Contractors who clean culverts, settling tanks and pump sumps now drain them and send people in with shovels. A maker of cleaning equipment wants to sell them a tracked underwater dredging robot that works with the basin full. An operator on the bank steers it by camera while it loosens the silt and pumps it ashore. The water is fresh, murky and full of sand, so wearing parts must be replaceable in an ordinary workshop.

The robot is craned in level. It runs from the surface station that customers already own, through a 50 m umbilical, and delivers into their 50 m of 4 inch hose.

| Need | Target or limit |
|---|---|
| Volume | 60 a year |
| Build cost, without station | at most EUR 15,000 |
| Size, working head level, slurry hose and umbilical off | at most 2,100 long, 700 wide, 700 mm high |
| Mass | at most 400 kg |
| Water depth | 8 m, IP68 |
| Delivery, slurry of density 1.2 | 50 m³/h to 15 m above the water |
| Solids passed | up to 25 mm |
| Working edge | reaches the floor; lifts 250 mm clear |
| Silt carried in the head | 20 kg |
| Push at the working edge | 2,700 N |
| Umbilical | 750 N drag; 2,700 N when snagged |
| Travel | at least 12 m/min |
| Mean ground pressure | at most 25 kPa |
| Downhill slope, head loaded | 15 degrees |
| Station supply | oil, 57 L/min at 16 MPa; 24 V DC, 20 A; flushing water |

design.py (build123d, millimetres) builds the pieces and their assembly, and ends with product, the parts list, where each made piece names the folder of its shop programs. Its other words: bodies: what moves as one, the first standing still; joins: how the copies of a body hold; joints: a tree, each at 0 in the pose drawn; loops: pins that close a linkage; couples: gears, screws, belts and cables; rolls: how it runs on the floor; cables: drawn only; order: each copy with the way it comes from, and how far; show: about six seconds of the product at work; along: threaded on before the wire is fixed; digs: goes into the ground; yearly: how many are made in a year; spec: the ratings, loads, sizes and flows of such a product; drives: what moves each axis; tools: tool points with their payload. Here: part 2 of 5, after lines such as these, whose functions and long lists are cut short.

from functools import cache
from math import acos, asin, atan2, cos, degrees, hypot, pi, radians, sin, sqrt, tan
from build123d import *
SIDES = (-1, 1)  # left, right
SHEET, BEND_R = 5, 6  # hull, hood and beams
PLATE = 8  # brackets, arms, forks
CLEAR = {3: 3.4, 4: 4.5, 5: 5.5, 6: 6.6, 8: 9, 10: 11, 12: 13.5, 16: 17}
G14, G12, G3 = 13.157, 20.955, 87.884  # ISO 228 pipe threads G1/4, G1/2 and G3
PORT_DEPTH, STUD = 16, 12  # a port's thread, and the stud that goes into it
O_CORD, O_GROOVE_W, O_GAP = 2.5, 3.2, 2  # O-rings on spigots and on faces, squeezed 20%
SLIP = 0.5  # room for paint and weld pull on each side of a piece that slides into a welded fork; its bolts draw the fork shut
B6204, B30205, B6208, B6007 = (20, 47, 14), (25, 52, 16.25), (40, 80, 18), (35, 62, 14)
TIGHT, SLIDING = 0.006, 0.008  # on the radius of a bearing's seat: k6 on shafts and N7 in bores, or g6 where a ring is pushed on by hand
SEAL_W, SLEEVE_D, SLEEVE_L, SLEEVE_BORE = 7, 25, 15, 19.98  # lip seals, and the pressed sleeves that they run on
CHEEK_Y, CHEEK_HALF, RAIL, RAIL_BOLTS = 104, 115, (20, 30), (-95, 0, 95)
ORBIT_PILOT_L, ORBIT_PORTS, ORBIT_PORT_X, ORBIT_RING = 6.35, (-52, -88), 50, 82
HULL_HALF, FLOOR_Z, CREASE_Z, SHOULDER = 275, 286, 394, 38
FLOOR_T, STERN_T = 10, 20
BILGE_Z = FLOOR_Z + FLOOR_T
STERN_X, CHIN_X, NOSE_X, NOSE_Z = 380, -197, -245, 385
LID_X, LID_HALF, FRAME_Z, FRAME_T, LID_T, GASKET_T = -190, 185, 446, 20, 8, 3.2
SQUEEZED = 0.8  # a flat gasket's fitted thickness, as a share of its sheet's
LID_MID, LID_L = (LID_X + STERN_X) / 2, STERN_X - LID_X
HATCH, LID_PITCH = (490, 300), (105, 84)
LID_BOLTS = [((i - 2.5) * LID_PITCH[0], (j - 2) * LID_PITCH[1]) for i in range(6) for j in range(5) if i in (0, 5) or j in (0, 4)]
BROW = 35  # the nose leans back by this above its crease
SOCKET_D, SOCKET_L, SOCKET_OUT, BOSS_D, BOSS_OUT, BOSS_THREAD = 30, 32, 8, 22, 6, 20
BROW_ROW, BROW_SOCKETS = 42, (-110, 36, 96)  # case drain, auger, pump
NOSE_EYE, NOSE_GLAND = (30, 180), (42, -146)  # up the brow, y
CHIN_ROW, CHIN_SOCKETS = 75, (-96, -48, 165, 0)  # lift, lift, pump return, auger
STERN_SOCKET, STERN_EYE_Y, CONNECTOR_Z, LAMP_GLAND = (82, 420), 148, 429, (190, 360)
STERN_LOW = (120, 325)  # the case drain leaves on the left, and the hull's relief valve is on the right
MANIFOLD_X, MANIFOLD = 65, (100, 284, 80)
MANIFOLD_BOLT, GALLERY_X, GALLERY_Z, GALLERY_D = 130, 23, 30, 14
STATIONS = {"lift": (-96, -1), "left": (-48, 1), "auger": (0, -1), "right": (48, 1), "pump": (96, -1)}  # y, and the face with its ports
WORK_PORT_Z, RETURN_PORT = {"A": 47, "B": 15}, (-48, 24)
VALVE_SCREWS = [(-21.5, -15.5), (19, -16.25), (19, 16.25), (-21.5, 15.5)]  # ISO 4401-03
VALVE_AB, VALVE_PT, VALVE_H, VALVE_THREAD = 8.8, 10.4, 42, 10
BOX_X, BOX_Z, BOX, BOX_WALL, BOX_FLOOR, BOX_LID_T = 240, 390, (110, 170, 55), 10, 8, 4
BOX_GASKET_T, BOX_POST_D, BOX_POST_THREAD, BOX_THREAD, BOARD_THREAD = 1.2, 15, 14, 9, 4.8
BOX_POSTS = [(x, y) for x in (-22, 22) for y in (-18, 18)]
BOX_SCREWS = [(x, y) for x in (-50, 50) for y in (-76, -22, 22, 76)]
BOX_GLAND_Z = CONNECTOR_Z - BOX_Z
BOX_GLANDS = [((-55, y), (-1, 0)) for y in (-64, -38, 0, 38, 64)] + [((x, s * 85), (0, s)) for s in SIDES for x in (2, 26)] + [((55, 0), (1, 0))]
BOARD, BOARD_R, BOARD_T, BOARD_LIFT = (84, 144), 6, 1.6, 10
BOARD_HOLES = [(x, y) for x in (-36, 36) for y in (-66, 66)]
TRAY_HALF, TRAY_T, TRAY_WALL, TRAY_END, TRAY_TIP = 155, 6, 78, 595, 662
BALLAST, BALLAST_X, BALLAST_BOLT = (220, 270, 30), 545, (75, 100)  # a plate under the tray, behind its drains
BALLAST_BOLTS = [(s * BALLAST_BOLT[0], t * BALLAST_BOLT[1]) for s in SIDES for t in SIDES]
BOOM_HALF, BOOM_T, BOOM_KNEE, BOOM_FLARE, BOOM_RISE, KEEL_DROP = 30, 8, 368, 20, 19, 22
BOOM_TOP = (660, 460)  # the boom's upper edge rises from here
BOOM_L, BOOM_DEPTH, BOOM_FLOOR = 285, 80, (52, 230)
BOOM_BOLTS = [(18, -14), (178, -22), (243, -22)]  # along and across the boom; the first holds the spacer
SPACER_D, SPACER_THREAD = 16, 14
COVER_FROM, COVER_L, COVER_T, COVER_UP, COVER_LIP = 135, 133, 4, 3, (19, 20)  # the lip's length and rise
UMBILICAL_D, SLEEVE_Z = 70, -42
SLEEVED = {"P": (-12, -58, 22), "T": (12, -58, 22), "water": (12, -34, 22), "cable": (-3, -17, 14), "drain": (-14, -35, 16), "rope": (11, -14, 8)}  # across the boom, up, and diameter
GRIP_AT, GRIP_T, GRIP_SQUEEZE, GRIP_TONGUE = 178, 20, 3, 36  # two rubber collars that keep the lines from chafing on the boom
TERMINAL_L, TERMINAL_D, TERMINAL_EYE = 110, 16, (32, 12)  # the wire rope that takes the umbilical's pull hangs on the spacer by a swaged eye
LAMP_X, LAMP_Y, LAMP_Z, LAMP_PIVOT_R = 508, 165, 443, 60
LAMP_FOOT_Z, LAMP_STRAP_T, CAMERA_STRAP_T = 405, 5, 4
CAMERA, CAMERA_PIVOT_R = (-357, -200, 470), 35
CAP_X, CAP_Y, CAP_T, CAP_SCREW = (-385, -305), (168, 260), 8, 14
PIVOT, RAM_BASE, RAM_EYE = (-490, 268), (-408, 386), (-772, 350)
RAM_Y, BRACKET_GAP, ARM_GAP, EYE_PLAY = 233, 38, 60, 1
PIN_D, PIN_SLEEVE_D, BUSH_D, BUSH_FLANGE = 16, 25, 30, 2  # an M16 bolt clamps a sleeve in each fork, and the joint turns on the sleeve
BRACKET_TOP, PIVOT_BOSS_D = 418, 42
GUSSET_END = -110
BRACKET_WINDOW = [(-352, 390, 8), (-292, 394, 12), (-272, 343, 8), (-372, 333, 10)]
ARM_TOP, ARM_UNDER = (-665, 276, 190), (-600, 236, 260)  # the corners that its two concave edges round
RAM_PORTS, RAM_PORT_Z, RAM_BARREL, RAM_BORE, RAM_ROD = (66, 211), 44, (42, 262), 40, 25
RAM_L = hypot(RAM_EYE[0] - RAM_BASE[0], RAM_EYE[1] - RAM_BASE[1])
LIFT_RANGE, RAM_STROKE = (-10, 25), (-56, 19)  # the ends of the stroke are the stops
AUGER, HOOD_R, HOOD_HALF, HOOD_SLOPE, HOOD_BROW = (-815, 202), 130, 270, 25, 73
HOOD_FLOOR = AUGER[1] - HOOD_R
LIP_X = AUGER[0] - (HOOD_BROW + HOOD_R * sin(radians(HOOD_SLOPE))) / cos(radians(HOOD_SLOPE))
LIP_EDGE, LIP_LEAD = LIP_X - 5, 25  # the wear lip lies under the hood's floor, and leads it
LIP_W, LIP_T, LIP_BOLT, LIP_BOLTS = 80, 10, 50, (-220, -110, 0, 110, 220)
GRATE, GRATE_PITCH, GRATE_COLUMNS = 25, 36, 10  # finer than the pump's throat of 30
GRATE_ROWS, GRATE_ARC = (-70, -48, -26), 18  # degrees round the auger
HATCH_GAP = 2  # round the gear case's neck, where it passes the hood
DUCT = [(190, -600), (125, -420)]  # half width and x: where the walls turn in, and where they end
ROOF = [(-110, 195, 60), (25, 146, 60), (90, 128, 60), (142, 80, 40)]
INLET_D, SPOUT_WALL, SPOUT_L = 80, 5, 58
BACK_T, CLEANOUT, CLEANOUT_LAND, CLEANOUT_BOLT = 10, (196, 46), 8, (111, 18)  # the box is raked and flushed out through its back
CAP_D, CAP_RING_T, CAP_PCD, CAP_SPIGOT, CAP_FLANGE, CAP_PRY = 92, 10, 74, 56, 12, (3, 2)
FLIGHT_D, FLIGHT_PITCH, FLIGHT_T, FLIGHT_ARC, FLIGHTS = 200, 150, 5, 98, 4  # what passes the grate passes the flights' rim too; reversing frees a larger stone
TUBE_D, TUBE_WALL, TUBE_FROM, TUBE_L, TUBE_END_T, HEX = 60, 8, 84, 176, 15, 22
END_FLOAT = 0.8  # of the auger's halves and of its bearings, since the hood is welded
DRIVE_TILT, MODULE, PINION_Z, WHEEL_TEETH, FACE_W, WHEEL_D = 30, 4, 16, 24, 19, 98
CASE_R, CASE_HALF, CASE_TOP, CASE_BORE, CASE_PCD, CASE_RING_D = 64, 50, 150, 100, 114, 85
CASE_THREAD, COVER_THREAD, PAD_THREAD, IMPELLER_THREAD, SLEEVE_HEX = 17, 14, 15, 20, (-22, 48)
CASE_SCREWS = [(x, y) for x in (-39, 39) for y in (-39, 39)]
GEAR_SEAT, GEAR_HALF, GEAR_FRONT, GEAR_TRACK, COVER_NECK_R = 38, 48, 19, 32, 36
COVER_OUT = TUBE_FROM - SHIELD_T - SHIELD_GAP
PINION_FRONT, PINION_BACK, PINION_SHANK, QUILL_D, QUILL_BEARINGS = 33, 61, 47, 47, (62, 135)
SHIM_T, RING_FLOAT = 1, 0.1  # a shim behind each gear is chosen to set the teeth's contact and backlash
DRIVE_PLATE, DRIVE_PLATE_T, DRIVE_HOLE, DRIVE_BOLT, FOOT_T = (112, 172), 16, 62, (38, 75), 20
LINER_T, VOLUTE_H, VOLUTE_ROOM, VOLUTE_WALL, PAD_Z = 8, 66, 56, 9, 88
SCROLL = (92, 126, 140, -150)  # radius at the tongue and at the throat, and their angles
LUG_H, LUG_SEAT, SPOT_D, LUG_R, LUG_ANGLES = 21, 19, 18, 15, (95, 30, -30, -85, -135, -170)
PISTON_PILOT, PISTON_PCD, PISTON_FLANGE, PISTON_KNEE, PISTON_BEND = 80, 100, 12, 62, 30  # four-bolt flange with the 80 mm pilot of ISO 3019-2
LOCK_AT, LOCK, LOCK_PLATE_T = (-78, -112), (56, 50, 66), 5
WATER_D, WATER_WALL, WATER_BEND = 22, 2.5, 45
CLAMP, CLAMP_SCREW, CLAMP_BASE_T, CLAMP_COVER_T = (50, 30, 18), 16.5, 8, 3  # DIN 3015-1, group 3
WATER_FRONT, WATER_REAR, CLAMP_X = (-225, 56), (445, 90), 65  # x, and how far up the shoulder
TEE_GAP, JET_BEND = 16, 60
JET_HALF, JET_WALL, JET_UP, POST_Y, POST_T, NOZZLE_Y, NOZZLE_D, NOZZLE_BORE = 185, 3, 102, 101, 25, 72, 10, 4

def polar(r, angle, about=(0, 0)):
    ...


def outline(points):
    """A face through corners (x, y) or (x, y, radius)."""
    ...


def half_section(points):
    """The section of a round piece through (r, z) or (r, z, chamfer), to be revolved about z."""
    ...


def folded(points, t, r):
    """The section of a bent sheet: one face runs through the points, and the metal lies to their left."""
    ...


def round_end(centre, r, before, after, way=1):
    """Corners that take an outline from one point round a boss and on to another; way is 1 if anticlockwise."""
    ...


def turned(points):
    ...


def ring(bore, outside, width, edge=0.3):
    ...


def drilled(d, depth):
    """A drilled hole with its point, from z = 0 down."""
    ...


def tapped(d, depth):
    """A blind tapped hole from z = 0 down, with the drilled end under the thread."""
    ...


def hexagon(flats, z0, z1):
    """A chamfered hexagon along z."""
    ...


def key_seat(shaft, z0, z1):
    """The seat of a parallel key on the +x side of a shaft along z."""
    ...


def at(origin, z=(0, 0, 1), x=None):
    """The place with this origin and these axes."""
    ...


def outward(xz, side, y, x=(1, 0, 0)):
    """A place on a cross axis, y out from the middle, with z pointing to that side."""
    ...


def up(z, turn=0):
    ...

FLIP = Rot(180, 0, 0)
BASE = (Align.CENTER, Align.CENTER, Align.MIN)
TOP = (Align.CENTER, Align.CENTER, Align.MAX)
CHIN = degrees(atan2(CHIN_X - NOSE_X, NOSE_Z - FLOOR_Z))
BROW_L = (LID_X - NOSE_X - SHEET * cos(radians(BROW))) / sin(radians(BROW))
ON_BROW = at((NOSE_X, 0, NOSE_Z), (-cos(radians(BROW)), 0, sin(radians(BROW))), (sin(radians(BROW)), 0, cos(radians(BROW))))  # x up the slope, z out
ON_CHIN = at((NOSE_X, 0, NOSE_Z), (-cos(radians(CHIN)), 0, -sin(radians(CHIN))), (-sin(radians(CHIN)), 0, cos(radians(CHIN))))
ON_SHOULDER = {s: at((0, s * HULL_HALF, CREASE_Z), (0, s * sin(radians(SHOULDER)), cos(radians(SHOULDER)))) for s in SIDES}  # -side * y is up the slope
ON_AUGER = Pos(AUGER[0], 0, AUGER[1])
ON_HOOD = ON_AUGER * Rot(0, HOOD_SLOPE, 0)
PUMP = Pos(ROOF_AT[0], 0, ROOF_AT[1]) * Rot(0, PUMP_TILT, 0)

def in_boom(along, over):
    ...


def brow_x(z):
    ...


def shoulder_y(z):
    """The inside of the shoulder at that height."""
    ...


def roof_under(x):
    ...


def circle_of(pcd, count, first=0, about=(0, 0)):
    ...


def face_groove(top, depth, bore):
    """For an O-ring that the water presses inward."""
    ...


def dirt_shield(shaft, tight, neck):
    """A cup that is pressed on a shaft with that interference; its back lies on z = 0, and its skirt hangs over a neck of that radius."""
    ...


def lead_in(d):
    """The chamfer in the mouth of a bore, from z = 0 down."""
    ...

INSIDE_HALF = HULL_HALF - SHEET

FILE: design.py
def make_hull_nose():
    start = (BEND_R + SHEET) * tan(radians(CHIN + BROW) / 2)
    edge = [(start, INSIDE_HALF - 2.5), *[(s, shoulder_y(NOSE_Z + s * cos(radians(BROW)))) for s in (start + 3, BROW_L + 1)]]
    with BuildPart() as p:
        extrude(Plane.XZ * folded([polar(BROW_L, 90 - BROW, (NOSE_X, NOSE_Z)), (NOSE_X, NOSE_Z), (CHIN_X, FLOOR_Z)], SHEET, BEND_R), amount=INSIDE_HALF, both=True)
        with BuildSketch(Plane(ON_BROW)):
            for s in SIDES:
                add(outline([(start, s * HULL_HALF), *[(u, s * y) for u, y in edge], (BROW_L + 1, s * HULL_HALF)]))
            with Locations(*[(BROW_ROW, y) for y in BROW_SOCKETS]):
                Circle(SOCKET_D / 2 + 0.15)
            with Locations(*[(NOSE_EYE[0], s * NOSE_EYE[1]) for s in SIDES]):
                Circle(BOSS_D / 2 + 0.15)
            with Locations(NOSE_GLAND):
                Circle(12 / 2)
        extrude(amount=-SHEET, mode=Mode.SUBTRACT)
        with BuildSketch(Plane(ON_CHIN)):
            with Locations(*[(-CHIN_ROW, y) for y in CHIN_SOCKETS]):
                Circle(SOCKET_D / 2 + 0.15)
        extrude(amount=-SHEET, mode=Mode.SUBTRACT)
    return p.part


def make_hull_stern():
    crease = CREASE_Z - SHEET * tan(radians(90 - SHOULDER) / 2)
    side = [(INSIDE_HALF, BILGE_Z), (INSIDE_HALF, crease, BEND_R), (LID_HALF, crease + (INSIDE_HALF - LID_HALF) * tan(radians(SHOULDER))), (LID_HALF, FRAME_Z)]
    with BuildPart() as p:
        with BuildSketch():
            add(outline([*side, *[(-y, *rest) for y, *rest in side[::-1]]]))
            for places, d in ((STERN_SOCKET, SOCKET_D + 0.3), ((LAMP_Y, LAMP_FOOT_Z), BOSS_D + 0.3), (LAMP_GLAND, 12)):
                with Locations(*[(s * places[0], places[1]) for s in SIDES]):
                    Circle(d / 2, mode=Mode.SUBTRACT)
            for place, d in (((0, CONNECTOR_Z), 16), ((-STERN_LOW[0], STERN_LOW[1]), SOCKET_D + 0.3), (STERN_LOW, G12)):
                with Locations(place):
                    Circle(d / 2, mode=Mode.SUBTRACT)
        extrude(amount=STERN_T)
    return p.part


LID_THREAD, EYE_THREAD = 14.2, 20
FRAME_EYES = [at((LID_L / 2, s * STERN_EYE_Y, FRAME_T / 2 - 1), (1, 0, 0)) for s in SIDES]


def make_lid_frame():
    with BuildPart() as p:
        with BuildSketch():
            Rectangle(LID_L, 2 * LID_HALF)
            RectangleRounded(*HATCH, 12, mode=Mode.SUBTRACT)
        extrude(amount=FRAME_T)
        with Locations(*[(x, y, FRAME_T) for x, y in LID_BOLTS]):
            add(tapped(8, LID_THREAD), mode=Mode.SUBTRACT)
        with Locations(*FRAME_EYES):
            add(tapped(10, EYE_THREAD), mode=Mode.SUBTRACT)
    return p.part


def make_lid_gasket():
    with BuildPart() as p:
        with BuildSketch():
            RectangleRounded(LID_L, 2 * LID_HALF, 3)
            RectangleRounded(*HATCH, 12, mode=Mode.SUBTRACT)
            with Locations(*LID_BOLTS):
                Circle(CLEAR[8] / 2, mode=Mode.SUBTRACT)
        extrude(amount=GASKET_T / SQUEEZED)
    return p.part


def make_lid():
    with BuildPart() as p:
        with BuildSketch():
            RectangleRounded(LID_L, 2 * LID_HALF, 3)
            with Locations(*LID_BOLTS):
                Circle(CLEAR[8] / 2, mode=Mode.SUBTRACT)
        extrude(amount=LID_T)
    return p.part


def make_hull_rail():
    with BuildPart() as p:
        Box(2 * CHEEK_HALF, *RAIL)
        with Locations(*[outward((x, 0), 1, 0) for x in RAIL_BOLTS]):
            Hole(10 / 2)
    return p.part


def make_wall_socket():
    """A port through a wall, threaded from both ends; z = 0 is the wall's outer face."""
    r, inner = SOCKET_D / 2, SOCKET_OUT - SOCKET_L
    return turned([(G12 / 2, inner), (r, inner, 1), (r, 0), (r + 2, 0), (r + 2, SOCKET_OUT, 1), (G12 / 2, SOCKET_OUT)])


def make_wall_boss():
    """A blind thread in a wall, so that no screw goes through the hull."""
    with BuildPart() as p:
        revolve(half_section([(0, -22), (BOSS_D / 2, -22, 1), (BOSS_D / 2, 0), (BOSS_D / 2 + 3, 0), (BOSS_D / 2 + 3, BOSS_OUT, 1), (0, BOSS_OUT)]), Axis.Z)
        with Locations(up(BOSS_OUT)):
            add(tapped(10, BOSS_THREAD), mode=Mode.SUBTRACT)
    return p.part


def make_lift_bracket():
    chin_z = FLOOR_Z + 6
    nose_top, under = (RAM_BASE[0] - 29, BRACKET_TOP, 24), (-330, 303, 420)
    throat = (RAM_BASE[0] - 22, 315, 50)
    with BuildPart() as p:
        with BuildSketch():
            add(outline([(CHIN_X - 6 * tan(radians(CHIN)), chin_z), (NOSE_X, NOSE_Z, BEND_R + SHEET), (brow_x(BRACKET_TOP), BRACKET_TOP), nose_top, throat, *round_end(PIVOT, 30, throat, under), under]))
            add(outline(BRACKET_WINDOW), mode=Mode.SUBTRACT)
            with Locations(PIVOT):
                Circle(PIVOT_BOSS_D / 2 + 0.15, mode=Mode.SUBTRACT)
            with Locations(RAM_BASE):
                Circle(CLEAR[PIN_D] / 2, mode=Mode.SUBTRACT)
        extrude(amount=PLATE)
    return p.part


def make_nose_gusset():
    """Inside the nose, it carries the inner lift bracket's load down to the floor."""
    chin, brow = (SHEET / cos(radians(a)) for a in (CHIN, BROW))
    crease = NOSE_Z + (chin - brow) / (tan(radians(CHIN)) + tan(radians(BROW)))
    top = brow_x(BRACKET_TOP) + brow
    with BuildPart() as p:
        extrude(outline([(CHIN_X + chin - FLOOR_T * tan(radians(CHIN)), BILGE_Z), (GUSSET_END, BILGE_Z), (GUSSET_END, BILGE_Z + 12), (top + 20, BRACKET_TOP), (top, BRACKET_TOP), (brow_x(crease) + brow, crease, BEND_R + 1)]), amount=PLATE)
    return p.part


CAP_HOLES = [(CAMERA[0] - sum(CAP_X) / 2, -CAMERA[1] + s * CAP_SCREW) for s in SIDES]


def make_bracket_cap():
    """It ties two brackets together; on the left it carries the camera."""
    with BuildPart() as p:
        with BuildSketch():
            with Locations((0, sum(CAP_Y) / 2)):
                RectangleRounded(CAP_X[1] - CAP_X[0], CAP_Y[1] - CAP_Y[0], 4)
            with Locations(*CAP_HOLES):
                Circle(6 / 2, mode=Mode.SUBTRACT)
        extrude(amount=CAP_T)
    return p.part


NIPPLE = at((-PIVOT_BOSS_D / 2, 0, BRACKET_GAP / 2 + PLATE), (-1, 0, 0))


def make_pivot_boss():
    """Grease goes in between its two bushes."""
    with BuildPart() as p:
        add(ring(BUSH_D, PIVOT_BOSS_D, BRACKET_GAP + 2 * PLATE, 1))
        with Locations(NIPPLE):
            Cylinder(6 / 2, 10, align=TOP, mode=Mode.SUBTRACT)
    return p.part


def make_pivot_bush():
    """The flange lies on z = 0. It is 0.08 tight in the boss, and its bore allows for closing by that much."""
    r, bore = BUSH_D / 2 + 0.04, PIN_SLEEVE_D / 2 + 0.05
    return turned([(bore, -22, 0.5), (r, -22, 0.8), (r, 0), (19, 0), (19, BUSH_FLANGE), (bore, BUSH_FLANGE, 0.5)])


ARM_GRIP, BRACKET_GRIP = ARM_GAP + 2 * PLATE, BRACKET_GAP + 2 * PLATE


def make_arm_sleeve():
    return ring(PIN_D + 0.25, PIN_SLEEVE_D - 0.06, ARM_GAP - SLIP, 0.5)


def make_ram_sleeve():
    return ring(PIN_D + 0.25, PIN_SLEEVE_D - 0.06, BRACKET_GAP - SLIP, 0.5)


# ---------------------------------------------------------------- tail, lamps, camera


def make_tail_tray():
    top, flat = FLOOR_Z + TRAY_WALL, TRAY_HALF - TRAY_T - BEND_R - 4
    with BuildPart() as p:
        extrude(Plane.YZ.offset(STERN_X) * folded([(-TRAY_HALF, top), (-TRAY_HALF, FLOOR_Z), (TRAY_HALF, FLOOR_Z), (TRAY_HALF, top)], TRAY_T, BEND_R), amount=TRAY_END - STERN_X)
        with BuildSketch(Plane.XY.offset(FLOOR_Z)):
            add(outline([(TRAY_END, -flat), (TRAY_TIP, -flat, 45), (TRAY_TIP, flat, 45), (TRAY_END, flat)]))
        extrude(amount=TRAY_T)
        with Locations(*[(STERN_X + 40, s * 110, FLOOR_Z) for s in SIDES]):
            Hole(12)  # drains
        with Locations(*[(BALLAST_X + x, y, FLOOR_Z) for x, y in BALLAST_BOLTS]):
            Hole(CLEAR[10] / 2)
    return p.part


def make_ballast_plate():
    """It keeps the robot from tipping forward downhill when the head is loaded."""
    with BuildPart() as p:
        with BuildSketch():
            RectangleRounded(*BALLAST[:2], 35)
            with Locations(*BALLAST_BOLTS):
                Circle(10 / 2, mode=Mode.SUBTRACT)
        extrude(amount=BALLAST[2])
    return p.part


def make_left_boom_side():
    """Upright above the knee."""
    y, leg = -BOOM_HALF - BOOM_T, (BOOM_KNEE - FLOOR_Z - TRAY_T - BOOM_T * sin(radians(BOOM_FLARE))) / cos(radians(BOOM_FLARE))
    x0, x1, zone = BOOM_TOP[0] - 38, BOOM_TOP[0] + 24, 8
    flare = at((0, y, BOOM_KNEE), (0, -cos(radians(BOOM_FLARE)), sin(radians(BOOM_FLARE))))
    edge = [(x0, BOOM_KNEE - zone), (x1, BOOM_KNEE - zone), (x1, BOOM_KNEE + zone), (*in_boom(35, -BOOM_DEPTH), 40), (*in_boom(BOOM_L - 62, -BOOM_DEPTH), 40), (*in_boom(BOOM_L - 8, -BOOM_DEPTH - 14), 6),
            (*in_boom(BOOM_L, 0), 4), (*in_boom(-18, 0), 28), (x0, BOOM_KNEE + zone)]
    with BuildPart() as p:
        extrude(Plane.YZ.offset(STERN_X) * folded([(y, 600), (y, BOOM_KNEE), polar(leg, -90 - BOOM_FLARE, (y, BOOM_KNEE))], BOOM_T, 8), amount=600)
        with BuildSketch(Plane.XZ):
            with Locations((STERN_X - 10, BOOM_KNEE - zone)):
                Rectangle(620, 260, align=Align.MIN)
            add(outline(edge), mode=Mode.SUBTRACT)
            with Locations(*[in_boom(*b) for b in BOOM_BOLTS[1:]]):
                Circle(8 / 2)
            with Locations(in_boom(*BOOM_BOLTS[0])):
                Circle(CLEAR[8] / 2)
        extrude(amount=100, mode=Mode.SUBTRACT)
        with BuildSketch(Plane(flare)):
            with Locations((STERN_X - 10, -leg - 1)):
                Rectangle(620, leg - 3, align=Align.MIN)
            add(outline([(x0, 0), (x0, -KEEL_DROP, zone), (STERN_X, -KEEL_DROP), (STERN_X, -leg - 1), (x1 - 28, -leg - 1), (x1, -2 * zone), (x1, 0)]), mode=Mode.SUBTRACT)
        extrude(amount=-BOOM_T - 1, mode=Mode.SUBTRACT)
    return p.part


def make_right_boom_side():
    with BuildPart() as p:
        add(mirror(make_left_boom_side(), Plane.XZ, mode=Mode.PRIVATE))
    return p.part


def make_boom_floor():
    with BuildPart() as p:
        with Locations((BOOM_FLOOR[0], 0)):
            Box(BOOM_FLOOR[1] - BOOM_FLOOR[0], 2 * BOOM_HALF, SHEET, align=(Align.MIN, Align.CENTER, Align.MIN))
        with Locations((GRIP_AT + GRIP_T, 0)):
            Box(2 * GRIP_T + 0.2, GRIP_TONGUE + 1, SHEET, align=BASE, mode=Mode.SUBTRACT)
    return p.part


def make_boom_spacer():
    with BuildPart() as p:
        revolve(half_section([(0, 0), (SPACER_D / 2, 0, 0.5), (SPACER_D / 2, 2 * BOOM_HALF, 0.5), (0, 2 * BOOM_HALF)]), Axis.Z)
        with Locations(FLIP, up(2 * BOOM_HALF)):
            add(tapped(8, SPACER_THREAD), mode=Mode.SUBTRACT)
    return p.part


def make_rope_terminal():
    """Its eye lies on the origin, with the pin along y; the rope leaves along x."""
    with BuildPart() as p:
        Cylinder(TERMINAL_EYE[0] / 2, TERMINAL_EYE[1], rotation=(90, 0, 0))
        with Locations(at((0, 0, 0), (1, 0, 0))):
            add(turned([(0, 0), (5, 0), (5, 14), (TERMINAL_D / 2, 24), (TERMINAL_D / 2, TERMINAL_L, 1.5), (4, TERMINAL_L), (4, 30), (0, 30)]))
        Cylinder(SPACER_D / 2 + 0.25, TERMINAL_D, rotation=(90, 0, 0), mode=Mode.SUBTRACT)
    return p.part


def make_boom_cover():
    """A plate over the boom's end, with a flap down each side and a raised lip; x runs along the boom."""
    half, flap = BOOM_HALF + BOOM_T + 0.2 + COVER_T, (BOOM_BOLTS[1][0] - 18, BOOM_BOLTS[2][0] + 18)
    with BuildPart() as p:
        extrude(Plane.YZ.offset(flap[0]) * folded([(half, -36), (half, 2 * COVER_T), (-half, 2 * COVER_T), (-half, -36)], COVER_T, COVER_T), amount=flap[1] - flap[0])
        knee = (COVER_FROM + COVER_L, COVER_T)
        extrude(Plane.XZ * folded([(COVER_FROM, COVER_T), knee, polar(*COVER_LIP, knee)], COVER_T, COVER_T), amount=half - 2 * COVER_T - 1, both=True)
        with BuildSketch(Plane.XY.offset(COVER_T)):
            with Locations(*[(COVER_FROM + x, 0) for x in (34, 98)]):
                SlotOverall(16, 8)
        extrude(amount=COVER_T, mode=Mode.SUBTRACT)
        with Locations(*[outward((x, z + COVER_T - COVER_UP), 1, 0) for x, z in BOOM_BOLTS[1:]]):
            Hole(CLEAR[8] / 2)
    return p.part


def make_umbilical_grip():
    """A slit collar, drawn as (y, z) in the boom's frame; the cover squeezes it onto the hoses, the cable and the rope, and its tongue stands in the floor."""
    low, top = SHEET - BOOM_DEPTH, COVER_UP + GRIP_SQUEEZE
    with BuildPart() as p:
        with BuildSketch():
            with Locations((0, (low + top) / 2)):
                RectangleRounded(2 * BOOM_HALF - 1, top - low, 3)
            with Locations((0, -BOOM_DEPTH - 2)):
                Rectangle(GRIP_TONGUE, 2 * SHEET, align=(Align.CENTER, Align.MIN))
            add(outline([SLEEVED[name][:2] for name in ("P", "T", "water", "rope", "cable", "drain")]), mode=Mode.SUBTRACT)
            for y, z, d in SLEEVED.values():
                with Locations((y, z)):
                    Circle(d / 2 - 0.5, mode=Mode.SUBTRACT)
            with Locations((-3, SLEEVE_Z)):
                Rectangle(2, top - SLEEVE_Z, align=(Align.CENTER, Align.MIN), mode=Mode.SUBTRACT)
        extrude(amount=GRIP_T)
    return p.part


def yoke(t, inside, pivot, width, tip, feet):
    """A U strap that stands on z = 0, with its pivot holes at (x, z)."""
    half, flat = inside / 2 + t, 2 * t + 6
    near, far = (width / 2, flat), (-width / 2, flat)
    with BuildPart() as p:
        extrude(Plane.YZ * folded([(-half, pivot[1] + 20), (-half, 0), (half, 0), (half, pivot[1] + 20)], t, t), amount=80, both=True)
        with BuildSketch(Plane.XZ):
            add(outline([(width / 2, 0), near, *round_end(pivot, tip, near, far), far, (-width / 2, 0)]))
            with Locations(pivot):
                Circle(CLEAR[6] / 2, mode=Mode.SUBTRACT)
        extrude(amount=half, both=True, mode=Mode.INTERSECT)
        for y, d in feet:
            with Locations((0, y)):
                Hole(d / 2)
    return p.part


def make_lamp_bracket():
    return yoke(LAMP_STRAP_T, 2 * LAMP_PIVOT_R, (LAMP_Z - LAMP_FOOT_Z, LAMP_X - STERN_X - BOSS_OUT), 40, 11, [(0, CLEAR[10])])


def make_camera_bracket():
    return yoke(CAMERA_STRAP_T, 2 * CAMERA_PIVOT_R, (0, CAMERA[2] - BRACKET_TOP - CAP_T), 22, 9, [(s * CAP_SCREW, CLEAR[6]) for s in SIDES])


LAMP_BACK, LAMP_FRONT = -38, 45


def make_lamp():
    """It shines along z, and swivels about y."""
    with BuildPart() as p:
        with BuildSketch(Plane.XZ):
            add(outline([(0, LAMP_BACK), (39, LAMP_BACK, 3), (40, -13, 6), (56, -1, 10), (59, LAMP_FRONT - 10, 2), (73, LAMP_FRONT - 9, 2), (73, LAMP_FRONT, 3), (54, LAMP_FRONT), (54, LAMP_FRONT - 8), (0, LAMP_FRONT - 8)]))
        revolve(axis=Axis.Z)
        Cylinder(9, 2 * LAMP_PIVOT_R, rotation=(90, 0, 0))
        with Locations(*[outward((0, 0), s, LAMP_PIVOT_R) for s in SIDES]):
            Cylinder(3, 12, align=TOP, mode=Mode.SUBTRACT)
        with Locations(*[(x, y, LAMP_FRONT - 5) for x, y in circle_of(133, 6, 0)]):
            Cylinder(4, 16)
        with Locations(Pos(-22, 0, LAMP_BACK)):
            add(hexagon(15, -12, 0))
    return p.part


def make_lamp_glass():
    with BuildPart() as p:
        Cylinder(54, 5, align=BASE)
        with Locations(*[(x, y, 5) for x, y in circle_of(70, 8) + circle_of(26, 3)]):
            Cone(10, 7, 2, align=BASE)
    return p.part


CAMERA_BACK, CAMERA_FRONT = -17, 61


def make_camera():
    with BuildPart() as p:
        revolve(half_section([(0, CAMERA_BACK), (32, CAMERA_BACK, 2), (32, CAMERA_FRONT - 8), (41, CAMERA_FRONT - 8, 1), (41, CAMERA_FRONT, 1.5), (28, CAMERA_FRONT), (28, CAMERA_FRONT - 6), (0, CAMERA_FRONT - 6)]), Axis.Z)
        Cylinder(8, 2 * CAMERA_PIVOT_R, rotation=(90, 0, 0))
        with Locations(*[outward((0, 0), s, CAMERA_PIVOT_R) for s in SIDES]):
            Cylinder(3, 12, align=TOP, mode=Mode.SUBTRACT)
        add(hexagon(17, CAMERA_BACK - 14, CAMERA_BACK))
        with Locations(up(CAMERA_BACK + 3)):
            with PolarLocations(33.5, 4, 45):
                Cylinder(2.5, CAMERA_FRONT - CAMERA_BACK - 9, align=BASE)  # tie bars
        with Locations(up(CAMERA_FRONT - 4)):
            with PolarLocations(35, 8, 22.5):
                Cylinder(2.8, 13)  # the window's screws
        with Locations(at((31, 0, 22), (1, 0, 0))):
            Cylinder(3, 3, align=BASE)  # test plug
    return p.part


def make_camera_window():
    with BuildPart() as p:
        Cylinder(28, 4, align=BASE)
        with Locations(*[(x, y, 4) for x, y in circle_of(42, 10)]):
            Cylinder(3, 1, align=BASE)
    return p.part


# ---------------------------------------------------------------- valves and electrics


WORK = {(name, port): (y, face, z) for name, (y, face) in STATIONS.items() for port, z in WORK_PORT_Z.items() if (name, port) != ("pump", "B")}  # the pump runs one way only


def manifold_drillings():
    """Each passage as (mouth, direction into the block, diameter, depth). Pressure runs in the rear gallery, return in the front one.
    Seen from above, clockwise from its closer pair of screws, a valve's face reads A, T, B, P (ISO 4401-03), so that P lies toward -y."""
    wide, long, high = MANIFOLD
    out = [((x * GALLERY_X, s * long / 2, GALLERY_Z), (0, -s, 0), GALLERY_D, long / 2 + 2) for x in SIDES for s in SIDES]
    for (name, port), (y, face, z) in WORK.items():
        way = face if port == "A" else -face
        out.append(((way * VALVE_AB, y, high), (0, 0, -1), 7, high - z))
        out.append(((face * wide / 2, y, z), (-face, 0, 0), 8, wide / 2 - face * way * VALVE_AB + 2))
    for y, _ in STATIONS.values():
        for s in SIDES:
            out.append(((0, y - s * VALVE_PT, high), (s * GALLERY_X, 0, GALLERY_Z - high), 7, hypot(GALLERY_X, high - GALLERY_Z)))
    return [*out, ((-wide / 2, *RETURN_PORT), (1, 0, 0), 14, wide / 2 - GALLERY_X)]


WORK_PORTS = {" ".join(line): at((face * MANIFOLD[0] / 2, y, z), (face, 0, 0)) for line, (y, face, z) in {**WORK, ("pump", "B"): (RETURN_PORT[0], -1, RETURN_PORT[1])}.items()}
END_PORTS = [at((x * GALLERY_X, s * MANIFOLD[1] / 2, GALLERY_Z), (0, s, 0)) for x, s in ((1, -1), (-1, 1), (-1, -1), (1, 1))]  # pressure, return, and two plugs


def make_manifold():
    with BuildPart() as p:
        Box(*MANIFOLD, align=BASE)
        for mouth, way, d, depth in manifold_drillings():
            with Locations(at(mouth, -Vector(way)) * up(3)):
                add(drilled(d, depth + 3), mode=Mode.SUBTRACT)
        with Locations(*WORK_PORTS.values(), *END_PORTS):
            add(tapped(G12, PORT_DEPTH), mode=Mode.SUBTRACT)
        with Locations(*[(x, y + v, MANIFOLD[2]) for y, _ in STATIONS.values() for x, v in VALVE_SCREWS]):
            add(tapped(5, VALVE_THREAD), mode=Mode.SUBTRACT)
        with GridLocations(0, 2 * MANIFOLD_BOLT, 1, 2):
            Hole(CLEAR[10] / 2)
    return p.part


VALVE_GLAND = (52, 0, 58)


def make_valve():
    """A size 6 proportional valve with two wet-pin solenoids and a terminal box."""
    with BuildPart() as p:
        Box(70, 45, VALVE_H, align=BASE)
        with Locations(*[at((s * 35, 0, 22), (s, 0, 0)) for s in SIDES]):
            add(turned([(0, 0), (20, 0), (20, 54, 2), (14, 54), (14, 68, 2), (0, 68)]))
        with Locations(up(VALVE_H)):
            Box(84, 20, 28, align=BASE)
        with Locations(at(VALVE_GLAND, (1, 0, 0))):
            Cylinder(7, 10, align=TOP)
        with Locations(*VALVE_SCREWS):
            Hole(CLEAR[5] / 2)
        with Locations(*[q for s in SIDES for q in ((s * VALVE_AB, 0), (0, s * VALVE_PT))]):
            Cylinder(3.5, 8, align=BASE, mode=Mode.SUBTRACT)
    return p.part

def make_box_post():
    high = BOX_Z - BILGE_Z
    with BuildPart() as p:
        revolve(half_section([(0, 0), (BOX_POST_D / 2, 0, 0.5), (BOX_POST_D / 2, high, 0.5), (0, high)]), Axis.Z)
        with Locations(up(high)):
            add(tapped(6, BOX_POST_THREAD), mode=Mode.SUBTRACT)
    return p.part


BOX_POCKET, BOX_CORNER = (BOX[0] - 2 * BOX_WALL, BOX[1] - 2 * BOX_WALL), 8


def make_junction_box():
    with BuildPart() as p:
        Box(*BOX, align=BASE)
        with BuildSketch(Plane.XY.offset(BOX_FLOOR)):
            RectangleRounded(*BOX_POCKET, BOX_CORNER)
        extrude(amount=BOX[2], mode=Mode.SUBTRACT)
        with Locations(*[(x, y, BOX[2]) for x, y in BOX_SCREWS]):
            add(tapped(4, BOX_THREAD), mode=Mode.SUBTRACT)
        with Locations(*BOX_POSTS):
            Cylinder(CLEAR[6] / 2, BOX_FLOOR, align=BASE, mode=Mode.SUBTRACT)
        with Locations(*[(x, y, BOX_FLOOR) for x, y in BOARD_HOLES]):
            add(tapped(3, BOARD_THREAD), mode=Mode.SUBTRACT)
        for k, (place, way) in enumerate(BOX_GLANDS):
            with Locations(at((*place, BOX_GLAND_Z), (*way, 0))):
                Cylinder(8 if k == len(BOX_GLANDS) - 1 else 6, BOX_WALL, align=TOP, mode=Mode.SUBTRACT)
    return p.part


def make_box_gasket():
    with BuildPart() as p:
        with BuildSketch():
            Rectangle(*BOX[:2])
            RectangleRounded(*BOX_POCKET, BOX_CORNER, mode=Mode.SUBTRACT)
            with Locations(*BOX_SCREWS):
                Circle(CLEAR[4] / 2, mode=Mode.SUBTRACT)
        extrude(amount=BOX_GASKET_T / SQUEEZED)
    return p.part


def make_box_lid():
    with BuildPart() as p:
        with BuildSketch():
            RectangleRounded(*BOX[:2], 2)
            with Locations(*BOX_SCREWS):
                Circle(CLEAR[4] / 2, mode=Mode.SUBTRACT)
        extrude(amount=BOX_LID_T)
    return p.part


def make_driver_board():
    with BuildPart() as p:
        with BuildSketch():
            RectangleRounded(*BOARD, BOARD_R)
            with Locations(*BOARD_HOLES):
                Circle(1.6, mode=Mode.SUBTRACT)
        extrude(amount=BOARD_T)
    return p.part


def make_leak_probe():
    with BuildPart() as p:
        Box(40, 22, 12, align=BASE)
        fillet(p.edges().filter_by(Axis.Z), 3)
        Cylinder(5, 20, align=BASE)
    return p.part


# ---------------------------------------------------------------- head

HOOD_BROW_AT = tuple((ON_HOOD * Pos(-HOOD_BROW, 0, HOOD_R)).position)[::2]
HOOD_CORNER = (AUGER[0] + HOOD_R / tan(radians(HOOD_SLOPE / 2)), HOOD_FLOOR)  # where the top and the floor would meet
HOOD_LINE = [(LIP_EDGE + LIP_LEAD, HOOD_FLOOR), HOOD_CORNER, HOOD_BROW_AT]


def sector(a0, a1):
    return outline([polar(r, a, AUGER) for r, a in ((HOOD_R / 2, a0), (2 * HOOD_R, a0), (2 * HOOD_R, a1), (HOOD_R / 2, a1))])


def make_hood():
    hatch, inside = CASE_HALF + HATCH_GAP, HOOD_R - SHEET
    front = hatch - inside * tan(radians(DRIVE_TILT - HOOD_SLOPE))
    with BuildPart() as p:
        extrude(Plane.XZ * folded(HOOD_LINE, SHEET, inside), amount=HOOD_HALF, both=True)
        with BuildPart(mode=Mode.PRIVATE) as column:
            extrude([Plane.XZ * sector(a, a + GRATE_ARC) for a in GRATE_ROWS], amount=GRATE / 2, both=True)
        with GridLocations(0, GRATE_PITCH, 1, GRATE_COLUMNS):
            add(column.part, mode=Mode.SUBTRACT)
        extrude(Plane.XZ * sector(90 - DRIVE_TILT - degrees(asin(hatch / inside)), 90 - HOOD_SLOPE), amount=hatch, both=True, mode=Mode.SUBTRACT)
        with Locations(ON_HOOD * Pos(-front / 2, 0, HOOD_R)):
            Box(front, 2 * hatch, 4 * SHEET, mode=Mode.SUBTRACT)
        with Locations(*[(LIP_EDGE + LIP_BOLT, y, HOOD_FLOOR) for y in LIP_BOLTS]):
            Cylinder(CLEAR[8] / 2, SHEET, align=BASE, mode=Mode.SUBTRACT)
    return p.part


def make_head_side():
    with BuildPart() as p:
        with BuildSketch():
            add(outline([(LIP_X, HOOD_FLOOR), (*HOOD_CORNER, HOOD_R), HOOD_BROW_AT]))
            with Locations(AUGER):
                Circle(CAP_SPIGOT / 2 + 1, mode=Mode.SUBTRACT)
        extrude(amount=SHEET)
    return p.part


LIP_BEVEL, LIP_LAND, LIP_HALF = 45, 2, HOOD_HALF - 8
LIP_HOLES = [(LIP_BOLT, y) for y in LIP_BOLTS]


def make_scraper_lip():
    with BuildPart() as p:
        extrude(Plane.XZ * outline([(0, 0), (LIP_W, 0), (LIP_W, LIP_T), ((LIP_T - LIP_LAND) / tan(radians(LIP_BEVEL)), LIP_T), (0, LIP_LAND)]), amount=LIP_HALF, both=True)
        with Locations(*LIP_HOLES):
            Hole(8 / 2)
    return p.part


def make_lift_arm():
    """Its front edge lies on the hood."""
    root, toe = polar(HOOD_R, -14, AUGER), tuple((ON_HOOD * Pos(-62, 0, HOOD_R)).position)[::2]
    with BuildPart() as p:
        with BuildSketch():
            add(outline([AUGER, root, ARM_UNDER, *round_end(PIVOT, 26, ARM_UNDER, ARM_TOP), ARM_TOP, *round_end(RAM_EYE, 23, ARM_TOP, toe), toe]))
            add(outline([(LIP_X, HOOD_FLOOR), (*HOOD_CORNER, HOOD_R), HOOD_BROW_AT]), mode=Mode.SUBTRACT)
            with Locations(PIVOT, RAM_EYE):
                Circle(CLEAR[PIN_D] / 2, mode=Mode.SUBTRACT)
        extrude(amount=PLATE)
    return p.part


DUCT_FRONT = AUGER[0] + sqrt(HOOD_R**2 - (HOOD_R - SHEET) ** 2)
DUCT_TURN = degrees(atan2(DUCT[0][0] - DUCT[1][0], DUCT[1][1] - DUCT[0][1]))


def make_duct_floor():
    side = [(DUCT_FRONT, DUCT[0][0]), (DUCT[0][1], DUCT[0][0], BEND_R + SHEET), DUCT[1][::-1], (DUCT[1][1] + BACK_T, DUCT[1][0])]
    with BuildPart() as p:
        extrude(outline([*[(x, -y, *r) for x, y, *r in side], *side[::-1]]), amount=SHEET)
    return p.part


def make_left_duct_wall():
    (wide, knee), (narrow, end) = DUCT
    zone = (BEND_R + SHEET) * tan(radians(DUCT_TURN / 2))
    slant = at((knee, -wide, 0), (sin(radians(DUCT_TURN)), -cos(radians(DUCT_TURN)), 0), (cos(radians(DUCT_TURN)), sin(radians(DUCT_TURN)), 0))
    length, top = hypot(end - knee, wide - narrow), roof_under(knee + zone)
    with BuildPart() as p:
        extrude(Plane.XY.offset(HOOD_FLOOR + SHEET) * folded([(DUCT_FRONT + 12, -wide), (knee, -wide), (end, -narrow)], SHEET, BEND_R), amount=160)
        with BuildSketch(Plane.XZ):
            add(outline([(AUGER[0], roof_under(AUGER[0])), (knee - zone, roof_under(knee - zone)), (knee - zone, top), (end + 9, top), (end + 9, 300), (AUGER[0], 300)]))
            with Locations(AUGER):
                Circle(HOOD_R)
        extrude(amount=HOOD_HALF, mode=Mode.SUBTRACT)
        with BuildSketch(Plane(slant)):
            add(outline([(zone, top), (length + 1, roof_under(end + cos(radians(DUCT_TURN)))), (length + 1, top + 1), (zone, top + 1)]))
        extrude(amount=-SHEET, mode=Mode.SUBTRACT)
    return p.part


def make_right_duct_wall():
    with BuildPart() as p:
        add(mirror(make_left_duct_wall(), Plane.XZ, mode=Mode.PRIVATE))
    return p.part


BACK_Z = (HOOD_FLOOR + SHEET, roof_under(DUCT[1][1] + BACK_T))
BACK = (2 * DUCT[1][0], BACK_Z[1] - BACK_Z[0])
CLEANOUT_BOLTS = [(s * CLEANOUT_BOLT[0], t * CLEANOUT_BOLT[1]) for s in SIDES for t in SIDES]


def make_duct_back():
    with BuildPart() as p:
        with BuildSketch():
            Rectangle(*BACK)
            RectangleRounded(*CLEANOUT, 10, mode=Mode.SUBTRACT)
            with Locations(*CLEANOUT_BOLTS):
                Circle(8 / 2, mode=Mode.SUBTRACT)
        extrude(amount=BACK_T)
    return p.part


def cleanout_outline():
    with BuildSketch() as s:
        RectangleRounded(BACK[0] - 2, CLEANOUT[1] + 2 * CLEANOUT_LAND, 5)
        with Locations(*CLEANOUT_BOLTS):
            Circle(CLEAR[8] / 2, mode=Mode.SUBTRACT)
    return s.face()


def make_cleanout_gasket():
    with BuildPart() as p:
        with BuildSketch():
            add(cleanout_outline())
            RectangleRounded(*CLEANOUT, 10, mode=Mode.SUBTRACT)
        extrude(amount=GASKET_T / SQUEEZED)
    return p.part


def make_cleanout_cover():
    """The pump's suction draws it onto its gasket."""
    with BuildPart() as p:
        extrude(cleanout_outline(), amount=PLATE)
    return p.part


def make_suction_spout():
    with BuildPart() as p:
        Cylinder(INLET_D / 2 + SPOUT_WALL, SPOUT_L, align=TOP)
        Hole(INLET_D / 2)
    return p.part


def scroll_r(angle):
    r0, r1, a0, a1 = SCROLL
    return r0 + (r1 - r0) * (angle - a0) / (a1 - a0)


LUGS = [polar(scroll_r(a) + VOLUTE_WALL + 11 + (24 if a < SCROLL[3] else 0), a) for a in LUG_ANGLES]


def make_duct_roof():
    """In the pump's frame; its top is z = 0."""
    axis = (PUMP.inverse() * ON_AUGER).position
    front = axis.X + sqrt(HOOD_R**2 - (axis.Z + PLATE) ** 2)
    side = [(front, ROOF[0][1]), *ROOF]
    with BuildPart() as p:
        with BuildSketch():
            add(outline([*[(x, -y, *r) for x, y, *r in side], *side[::-1]]))
            Circle(INLET_D / 2 + SPOUT_WALL + 0.15, mode=Mode.SUBTRACT)
            with Locations(*LUGS):
                Circle(8 / 2, mode=Mode.SUBTRACT)
        extrude(amount=-PLATE)
    return p.part


CAP_SCREWS = circle_of(CAP_PCD, 4, 45)


def make_cap_ring():
    with BuildPart() as p:
        with BuildSketch():
            Circle(CAP_D / 2 + 2)
            Circle(CAP_SPIGOT / 2 + 0.15, mode=Mode.SUBTRACT)
            with Locations(*CAP_SCREWS):
                Circle(8 / 2, mode=Mode.SUBTRACT)
        extrude(amount=CAP_RING_T)
    return p.part


CAP_SINK, SINK_D = 5, 14
CAP_FACE = HOOD_HALF + SHEET + CAP_RING_T
JOURNAL_Y = TUBE_FROM + TUBE_L + END_FLOAT  # the hexagon ends here
CAP_BEARING_Y = JOURNAL_Y + SLEEVE_L
CAP_SEATED_Y = CAP_BEARING_Y + END_FLOAT  # the bearing lies on its seat's floor
CAP_NOSE_GAP = 0.5  # left to the auger's end when that thrusts on the bearing through the seal sleeve
CAP_NOSE_Y, CAP_FLOOR_Y = JOURNAL_Y + END_FLOAT + CAP_NOSE_GAP, CAP_SEATED_Y + B6204[2]


def make_bearing_cap():
    """Two lip seals and a ball bearing lie in its spigot, and slide off the shaft with it when it is prised at its step; z = 0 is the face of its flange."""
    seat, mouth, floor = B6204[1] / 2 - TIGHT, CAP_NOSE_Y - CAP_FACE, CAP_FLOOR_Y - CAP_FACE
    with BuildPart() as p:
        revolve(half_section([(0, floor + 2), (20.5, floor + 2), (20.5, floor), (seat, floor), (seat, mouth, 1), (CAP_SPIGOT / 2, mouth, 1), (CAP_SPIGOT / 2, 0),
                              (CAP_D / 2 - CAP_PRY[0], 0), (CAP_D / 2 - CAP_PRY[0], CAP_PRY[1]), (CAP_D / 2, CAP_PRY[1]), (CAP_D / 2, CAP_FLANGE, 1), (0, CAP_FLANGE)]), Axis.Z)
        with Locations(*[(x, y, CAP_FLANGE) for x, y in CAP_SCREWS]):
            CounterBoreHole(CLEAR[8] / 2, SINK_D / 2, CAP_SINK, CAP_FLANGE)
    return p.part


FOOT_HOLES, FOOT_THREAD = [at((s * DRIVE_BOLT[0], CASE_TOP, FOOT_T / 2), (0, 1, 0)) for s in SIDES], 18


def make_drive_foot():
    """In the drive's frame, seen from the side."""
    half = DRIVE_PLATE[0] / 2 - 4
    with BuildPart() as p:
        with BuildSketch():
            add(outline([(-half, 0), (half, 0), (half, CASE_TOP), (-half, CASE_TOP)]))
            with Locations(Rot(0, 0, DRIVE_TILT) * Pos(-AUGER[0], -AUGER[1])):
                add(outline([(LIP_X, HOOD_FLOOR), (*HOOD_CORNER, HOOD_R), HOOD_BROW_AT]), mode=Mode.SUBTRACT)
        extrude(amount=FOOT_T)
        with Locations(*FOOT_HOLES):
            add(tapped(10, FOOT_THREAD), mode=Mode.SUBTRACT)
    return p.part


JET = ON_HOOD * Pos(-HOOD_BROW + 4, 0, HOOD_R + JET_UP)
POST_EYE, POST_EYE_D = (16, 36), 22
POST_HOLES, POST_THREAD = [at((s * CLAMP_SCREW, JET_UP - CLAMP[2], POST_T / 2), (0, 1, 0)) for s in SIDES], 12


def make_jet_post():
    """It stands on the hood's flat top; the origin is under the jet bar."""
    top, half = JET_UP - CLAMP[2], CLAMP[0] / 2
    with BuildPart() as p:
        with BuildSketch():
            add(outline([(0, 0), (58, 0), (58, 14), (half, top - 24, 30), (half, top), (-half, top), (-half, top - 24, 20), (0, 22, 20)]))
            with Locations(POST_EYE):
                Circle(POST_EYE_D / 2, mode=Mode.SUBTRACT)
        extrude(amount=POST_T)
        with Locations(*POST_HOLES):
            add(tapped(6, POST_THREAD), mode=Mode.SUBTRACT)
    return p.part


def make_jet_bar():
    with BuildPart() as p:
        with BuildSketch(Plane.XZ):
            Circle(WATER_D / 2)
            Circle(WATER_D / 2 - JET_WALL, mode=Mode.SUBTRACT)
        extrude(amount=JET_HALF, both=True)
        with GridLocations(0, 2 * NOZZLE_Y, 1, 2):
            Cylinder(NOZZLE_D / 2, WATER_D, align=BASE, mode=Mode.SUBTRACT)
    return p.part


def make_jet_nozzle():
    """z = 0 lies on the bar."""
    return turned([(NOZZLE_BORE / 2, -4), (NOZZLE_D / 2 - 0.05, -4, 0.4), (NOZZLE_D / 2 - 0.05, 0), (7.5, 0), (7.5, 18), (4, 32), (NOZZLE_BORE / 2, 32)])


WATER_WAY = [(ON_SHOULDER[-1] * Pos(x, s, CLAMP_BASE_T + CLAMP[2])).position for x, s in (WATER_FRONT, WATER_REAR)]
TEE_AT = Vector(WATER_WAY[1].X, 0, WATER_WAY[1].Z)
WATER_LEG = WATER_WAY[0] - WATER_WAY[1]
WATER_CROSS = -WATER_WAY[1].Y - TEE_GAP
WATER_ANGLE = degrees(acos(WATER_LEG.normalized().Y))  # between the two legs


def make_water_tube():
    """One leg lies along x from the corner to the tee."""
    with BuildPart() as p:
        with BuildLine() as path:
            FilletPolyline((WATER_CROSS, 0), (0, 0), polar(WATER_LEG.length, WATER_ANGLE), radius=WATER_BEND)
        with BuildSketch(Plane.YZ.offset(WATER_CROSS)):
            Circle(WATER_D / 2)
            Circle(WATER_D / 2 - WATER_WALL, mode=Mode.SUBTRACT)
        sweep(path=path.line)
    return p.part


def make_clamp_base():
    with BuildPart() as p:
        with BuildSketch():
            RectangleRounded(CLAMP[0] + 4, CLAMP[1] + 6, 2)
            with GridLocations(2 * CLAMP_SCREW, 0, 2, 1):
                Circle(6 / 2, mode=Mode.SUBTRACT)
        extrude(amount=CLAMP_BASE_T)
    return p.part


RAM_ROOM = (RAM_BARREL[0] + 30, RAM_BARREL[1] - 40)


def make_ram_barrel():
    """x runs from the base pin toward the rod; the pin lies along y."""
    x0, x1 = RAM_BARREL
    with BuildPart() as p:
        with Locations(at((0, 0, 0), (1, 0, 0))):
            add(turned([(0, 13), (13, 13), (16, x0), (26, x0, 2), (26, x0 + 11), (25, x0 + 12), (25, x1 - 14), (26, x1 - 13), (26, x1, 2), (RAM_ROD / 2 + 0.05, x1), (RAM_ROD / 2 + 0.05, RAM_ROOM[1]), (RAM_BORE / 2, RAM_ROOM[1]), (RAM_BORE / 2, RAM_ROOM[0]), (0, RAM_ROOM[0])]))
        Cylinder(19, BRACKET_GAP - 2 * EYE_PLAY, rotation=(90, 0, 0))
        with Locations(*[(x, 0, 21) for x in RAM_PORTS]):
            Cylinder(13, RAM_PORT_Z - 21, align=BASE)
        with Locations(*[(x, 0, RAM_PORT_Z) for x in RAM_PORTS]):
            Cylinder(G14 / 2, 13, align=TOP, mode=Mode.SUBTRACT)
        Cylinder(PIN_SLEEVE_D / 2 + 0.02, BRACKET_GAP, rotation=(90, 0, 0), mode=Mode.SUBTRACT)
    return p.part


def make_ram_rod():
    back, piston = RAM_ROOM[0] - RAM_STROKE[0], RAM_ROOM[1] - RAM_STROKE[1]
    with BuildPart() as p:
        with Locations(at((0, 0, 0), (1, 0, 0))):
            add(turned([(0, back), (RAM_BORE / 2 - 0.05, back), (RAM_BORE / 2 - 0.05, piston), (RAM_ROD / 2, piston), (RAM_ROD / 2, RAM_L - 12.8), (0, RAM_L - 12.8)]))
        with Locations((RAM_L, 0, 0)):
            Cylinder(18, ARM_GAP - 2 * EYE_PLAY, rotation=(90, 0, 0))
            Cylinder(PIN_SLEEVE_D / 2 + 0.02, ARM_GAP, rotation=(90, 0, 0), mode=Mode.SUBTRACT)
    return p.part


LOCK_OUTLETS = [at((-LOCK[0] / 2, s * 12, z), (-1, 0, 0)) for z in (50, 20) for s in SIDES]  # the upper pair feeds the left ram
LOCK_INLETS = [at((LOCK[0] / 2, s * 12, 40), (1, 0, 0), (0, 0, -1)) for s in SIDES]
LOCK_SCREWS = [(0, -15), (0, 15)]


def make_lock_valve():
    """A double counterbalance valve with two outlets a side: it holds the head, and meters the oil out as the head sinks."""
    with BuildPart() as p:
        Box(*LOCK, align=BASE)
        chamfer(p.edges().filter_by(Axis.Z), 1.5)
        with Locations(*LOCK_OUTLETS, *LOCK_INLETS):
            Cylinder(G14 / 2, 14, align=TOP, mode=Mode.SUBTRACT)
        with Locations(*LOCK_SCREWS):
            Cylinder(3, 14, align=BASE, mode=Mode.SUBTRACT)
        with Locations(up(LOCK[2])):
            add(hexagon(22, 0, 8))
    return p.part


PISTON_BOLTS = circle_of(PISTON_PCD, 4, 45)


def make_lock_plate():
    """It lies on the pump motor's flange, under the two left screws."""
    x, y = LOCK_AT
    with BuildPart() as p:
        with BuildSketch():
            add(outline([(48, -24, 6), (-48, -24, 6), (x - 30, y + 26, 8), (x - 30, y - 28, 8), (x + 32, y - 28, 8), (x + 44, -66, 20), (48, -58, 12)]))
            Circle(42, mode=Mode.SUBTRACT)
            with Locations(*PISTON_BOLTS[2:]):
                Circle(CLEAR[8] / 2, mode=Mode.SUBTRACT)
            with Locations(*[(x + u, y + v) for u, v in LOCK_SCREWS]):
                Circle(CLEAR[6] / 2, mode=Mode.SUBTRACT)
        extrude(amount=LOCK_PLATE_T)
    return p.part


# ---------------------------------------------------------------- auger and its drive


def flight_half(r):
    """Half the flight's thickness at that radius, measured along the axis."""
    return FLIGHT_T / 2 * hypot(1, FLIGHT_PITCH / (2 * pi * r))


def flight(hand):
    """A piece of helical flight of even thickness, from the +x side up."""
    radii = [TUBE_D / 2 + (FLIGHT_D - TUBE_D) * k / 8 for k in range(5)]
    half = [flight_half(r) for r in radii]
    with BuildPart() as p:
        with BuildSketch(Plane.XZ):
            with BuildLine():
                low = Spline(*[(r, -h) for r, h in zip(radii, half)])
                high = Spline(*[(r, h) for r, h in zip(radii, half)])
                Line(low @ 0, high @ 0)
                Line(low @ 1, high @ 1)
            make_face()
        sweep(path=Edge.make_helix(FLIGHT_PITCH, FLIGHT_PITCH * FLIGHT_ARC / 360, FLIGHT_D / 2, lefthand=hand < 0), is_frenet=True)
    return p.part


def make_left_hand_flight():
    return flight(-1)


def make_right_hand_flight():
    return flight(1)


def make_auger_tube():
    with BuildPart() as p:
        Cylinder(TUBE_D / 2, TUBE_L, align=BASE)
        Hole(TUBE_D / 2 - TUBE_WALL)
    return p.part


def make_auger_end():
    with BuildPart() as p:
        with BuildSketch():
            Circle(TUBE_D / 2 - TUBE_WALL - 0.2)
            RegularPolygon((HEX + 0.3) / sqrt(3), 6, mode=Mode.SUBTRACT)
        extrude(amount=TUBE_END_T)
    return p.part


def make_auger_shaft():
    """Each journal takes a pressed seal sleeve, and beyond it a bearing that slides."""
    end, step, tight, sliding = CAP_BEARING_Y + B6204[2], CAP_BEARING_Y - 0.5, B6204[0] / 2 + TIGHT, B6204[0] / 2 - SLIDING
    side = [(tight, step), (sliding, step), (sliding, end, 1), (0, end)]
    with BuildPart() as p:
        with BuildSketch():
            RegularPolygon(HEX / sqrt(3), 6)
        extrude(amount=JOURNAL_Y, both=True)
        revolve(half_section([*side, *[(r, -z, *c) for r, z, *c in side[::-1]]]), Axis.Z)
    return p.part


CASE_BOLTS, CASE_PLUG = circle_of(CASE_PCD, 4, 45), at((0.5 - CASE_R, 0, 0), (-1, 0, 0))
PINION_BORE, SCREW_SINK, PILOT_GAP, CASE_BLEND = 73, 9.5, 0.5, 30
PILOT_DEPTH = ORBIT_PILOT_L + PILOT_GAP


def case_outline():
    """A round end and a square neck, as (x, z)."""
    with BuildSketch() as s:
        Circle(CASE_R)
        Rectangle(2 * CASE_HALF, CASE_TOP, align=(Align.CENTER, Align.MIN))
        fillet(s.vertices().filter_by(lambda v: 0 < v.Y < CASE_TOP), CASE_BLEND)
    return s.face()


def make_gear_case():
    """In the drive's frame: the auger's axis is y, and the motor stands on +z. It is full of fluid grease; more, pumped in at its front after each job, lifts the seals' lips from behind and drives the sand out."""
    seat, shoulder = B6208[1] / 2, QUILL_BEARINGS[0]
    with BuildPart() as p:
        with BuildSketch(Plane.XZ):
            add(case_outline())
            Circle(CASE_BORE / 2, mode=Mode.SUBTRACT)
        extrude(amount=CASE_HALF, both=True)
        revolve(half_section([(0, 0), (PINION_BORE / 2, 0), (PINION_BORE / 2, shoulder), (seat, shoulder), (seat, CASE_TOP), (0, CASE_TOP)]), Axis.Z, mode=Mode.SUBTRACT)
        with Locations(*[outward(b, s, CASE_HALF) for b in CASE_BOLTS for s in SIDES]):
            add(tapped(6, COVER_THREAD), mode=Mode.SUBTRACT)
        with Locations(*[(x, y, CASE_TOP) for x, y in CASE_SCREWS]):
            add(tapped(8, CASE_THREAD), mode=Mode.SUBTRACT)
        with Locations(CASE_PLUG):
            Cylinder(G14 / 2, CASE_R / 2, mode=Mode.SUBTRACT)
        add(face_groove(CASE_TOP, O_GAP, CASE_RING_D), mode=Mode.SUBTRACT)
        for place, d in ((up(CASE_TOP), B6208[1]), *[(outward((0, 0), s, CASE_HALF), CASE_BORE) for s in SIDES]):
            add(place * lead_in(d), mode=Mode.SUBTRACT)
    return p.part


def groove_d(bore):
    return bore - 2 * O_GAP


def spigot(bore, low, groove, high):
    """The side of a spigot with its O-ring's groove, going up."""
    r, floor, z0, z1 = bore / 2 - 0.02, groove_d(bore) / 2, groove - O_GROOVE_W / 2, groove + O_GROOVE_W / 2
    return [(r, low, 1), (r, z0), (floor, z0), (floor, z1), (r, z1), (r, high)]


COVER_FLANGE, COVER_LOW, COVER_RING_Y = 10, CASE_HALF - 8, CASE_HALF - 3.5
GEAR_SEAL_D, GEAR_SEAL_Y, WHEEL_BACK = 52, GEAR_HALF + B6007[2] + 3, GEAR_HALF - SHIM_T
GEAR_STEP = GEAR_HALF + B6007[2] + 1  # where a bearing's seat ends, and the seals' track begins
WHEEL_KEY, PINION_KEY, WHEEL_KEYS = (GEAR_FRONT + 1.5, GEAR_FRONT + 26.5), (PINION_BACK + 4, PINION_BACK + 44), (90, 270)


def make_gear_cover():
    """z is the distance from the case's middle. It slides onto its bearing, and a web backs its two seals against the water."""
    seat, top, seal = B6007[1] / 2, GEAR_HALF + B6007[2] + RING_FLOAT, GEAR_SEAL_D / 2
    with BuildPart() as p:
        revolve(half_section([(seat, COVER_LOW, 1), *spigot(CASE_BORE, COVER_LOW, COVER_RING_Y, CASE_HALF), (CASE_R - 1, CASE_HALF), (CASE_R - 1, CASE_HALF + COVER_FLANGE, 1), (COVER_NECK_R, CASE_HALF + COVER_FLANGE),
                              (COVER_NECK_R, COVER_OUT, 1), (seal, COVER_OUT, 0.5), (seal, GEAR_SEAL_Y), (20, GEAR_SEAL_Y), (20, top + 1), (27, top + 1), (27, top), (seat, top)]), Axis.Z)
        with Locations(*CASE_BOLTS):
            Hole(CLEAR[6] / 2)
    return p.part


def make_gear_shield():
    """Its press fit alone holds it."""
    return dirt_shield(GEAR_TRACK, 0.06, COVER_NECK_R)


def make_gear_sleeve():
    """It carries the bevel wheel on two keys, which lie over flats of the auger's shaft; that slides through it. The bearings pass clear over the seals' tracks."""
    r, track, end, (low, high) = B6007[0] / 2 + TIGHT, GEAR_TRACK / 2, TUBE_FROM, SLEEVE_HEX
    with BuildPart() as p:
        revolve(half_section([(0, low), (13, low), (13, -end), (track, -end, 0.5), (track, -GEAR_STEP), (r, -GEAR_STEP, 0.8), (r, -GEAR_HALF), (20.5, -GEAR_HALF), (20.5, GEAR_FRONT), (GEAR_SEAT / 2, GEAR_FRONT),
                              (GEAR_SEAT / 2, WHEEL_BACK - 0.2), (r, WHEEL_BACK - 0.2), (r, GEAR_STEP, 0.8), (track, GEAR_STEP), (track, end, 0.5), (13, end), (13, high), (0, high)]), Axis.Z)
        with BuildSketch():
            RegularPolygon((HEX + 0.2) / sqrt(3), 6)
        extrude(amount=end, both=True, mode=Mode.SUBTRACT)
        with Locations(*[up(0, turn) for turn in WHEEL_KEYS]):
            add(key_seat(GEAR_SEAT, *WHEEL_KEY), mode=Mode.SUBTRACT)
    return p.part
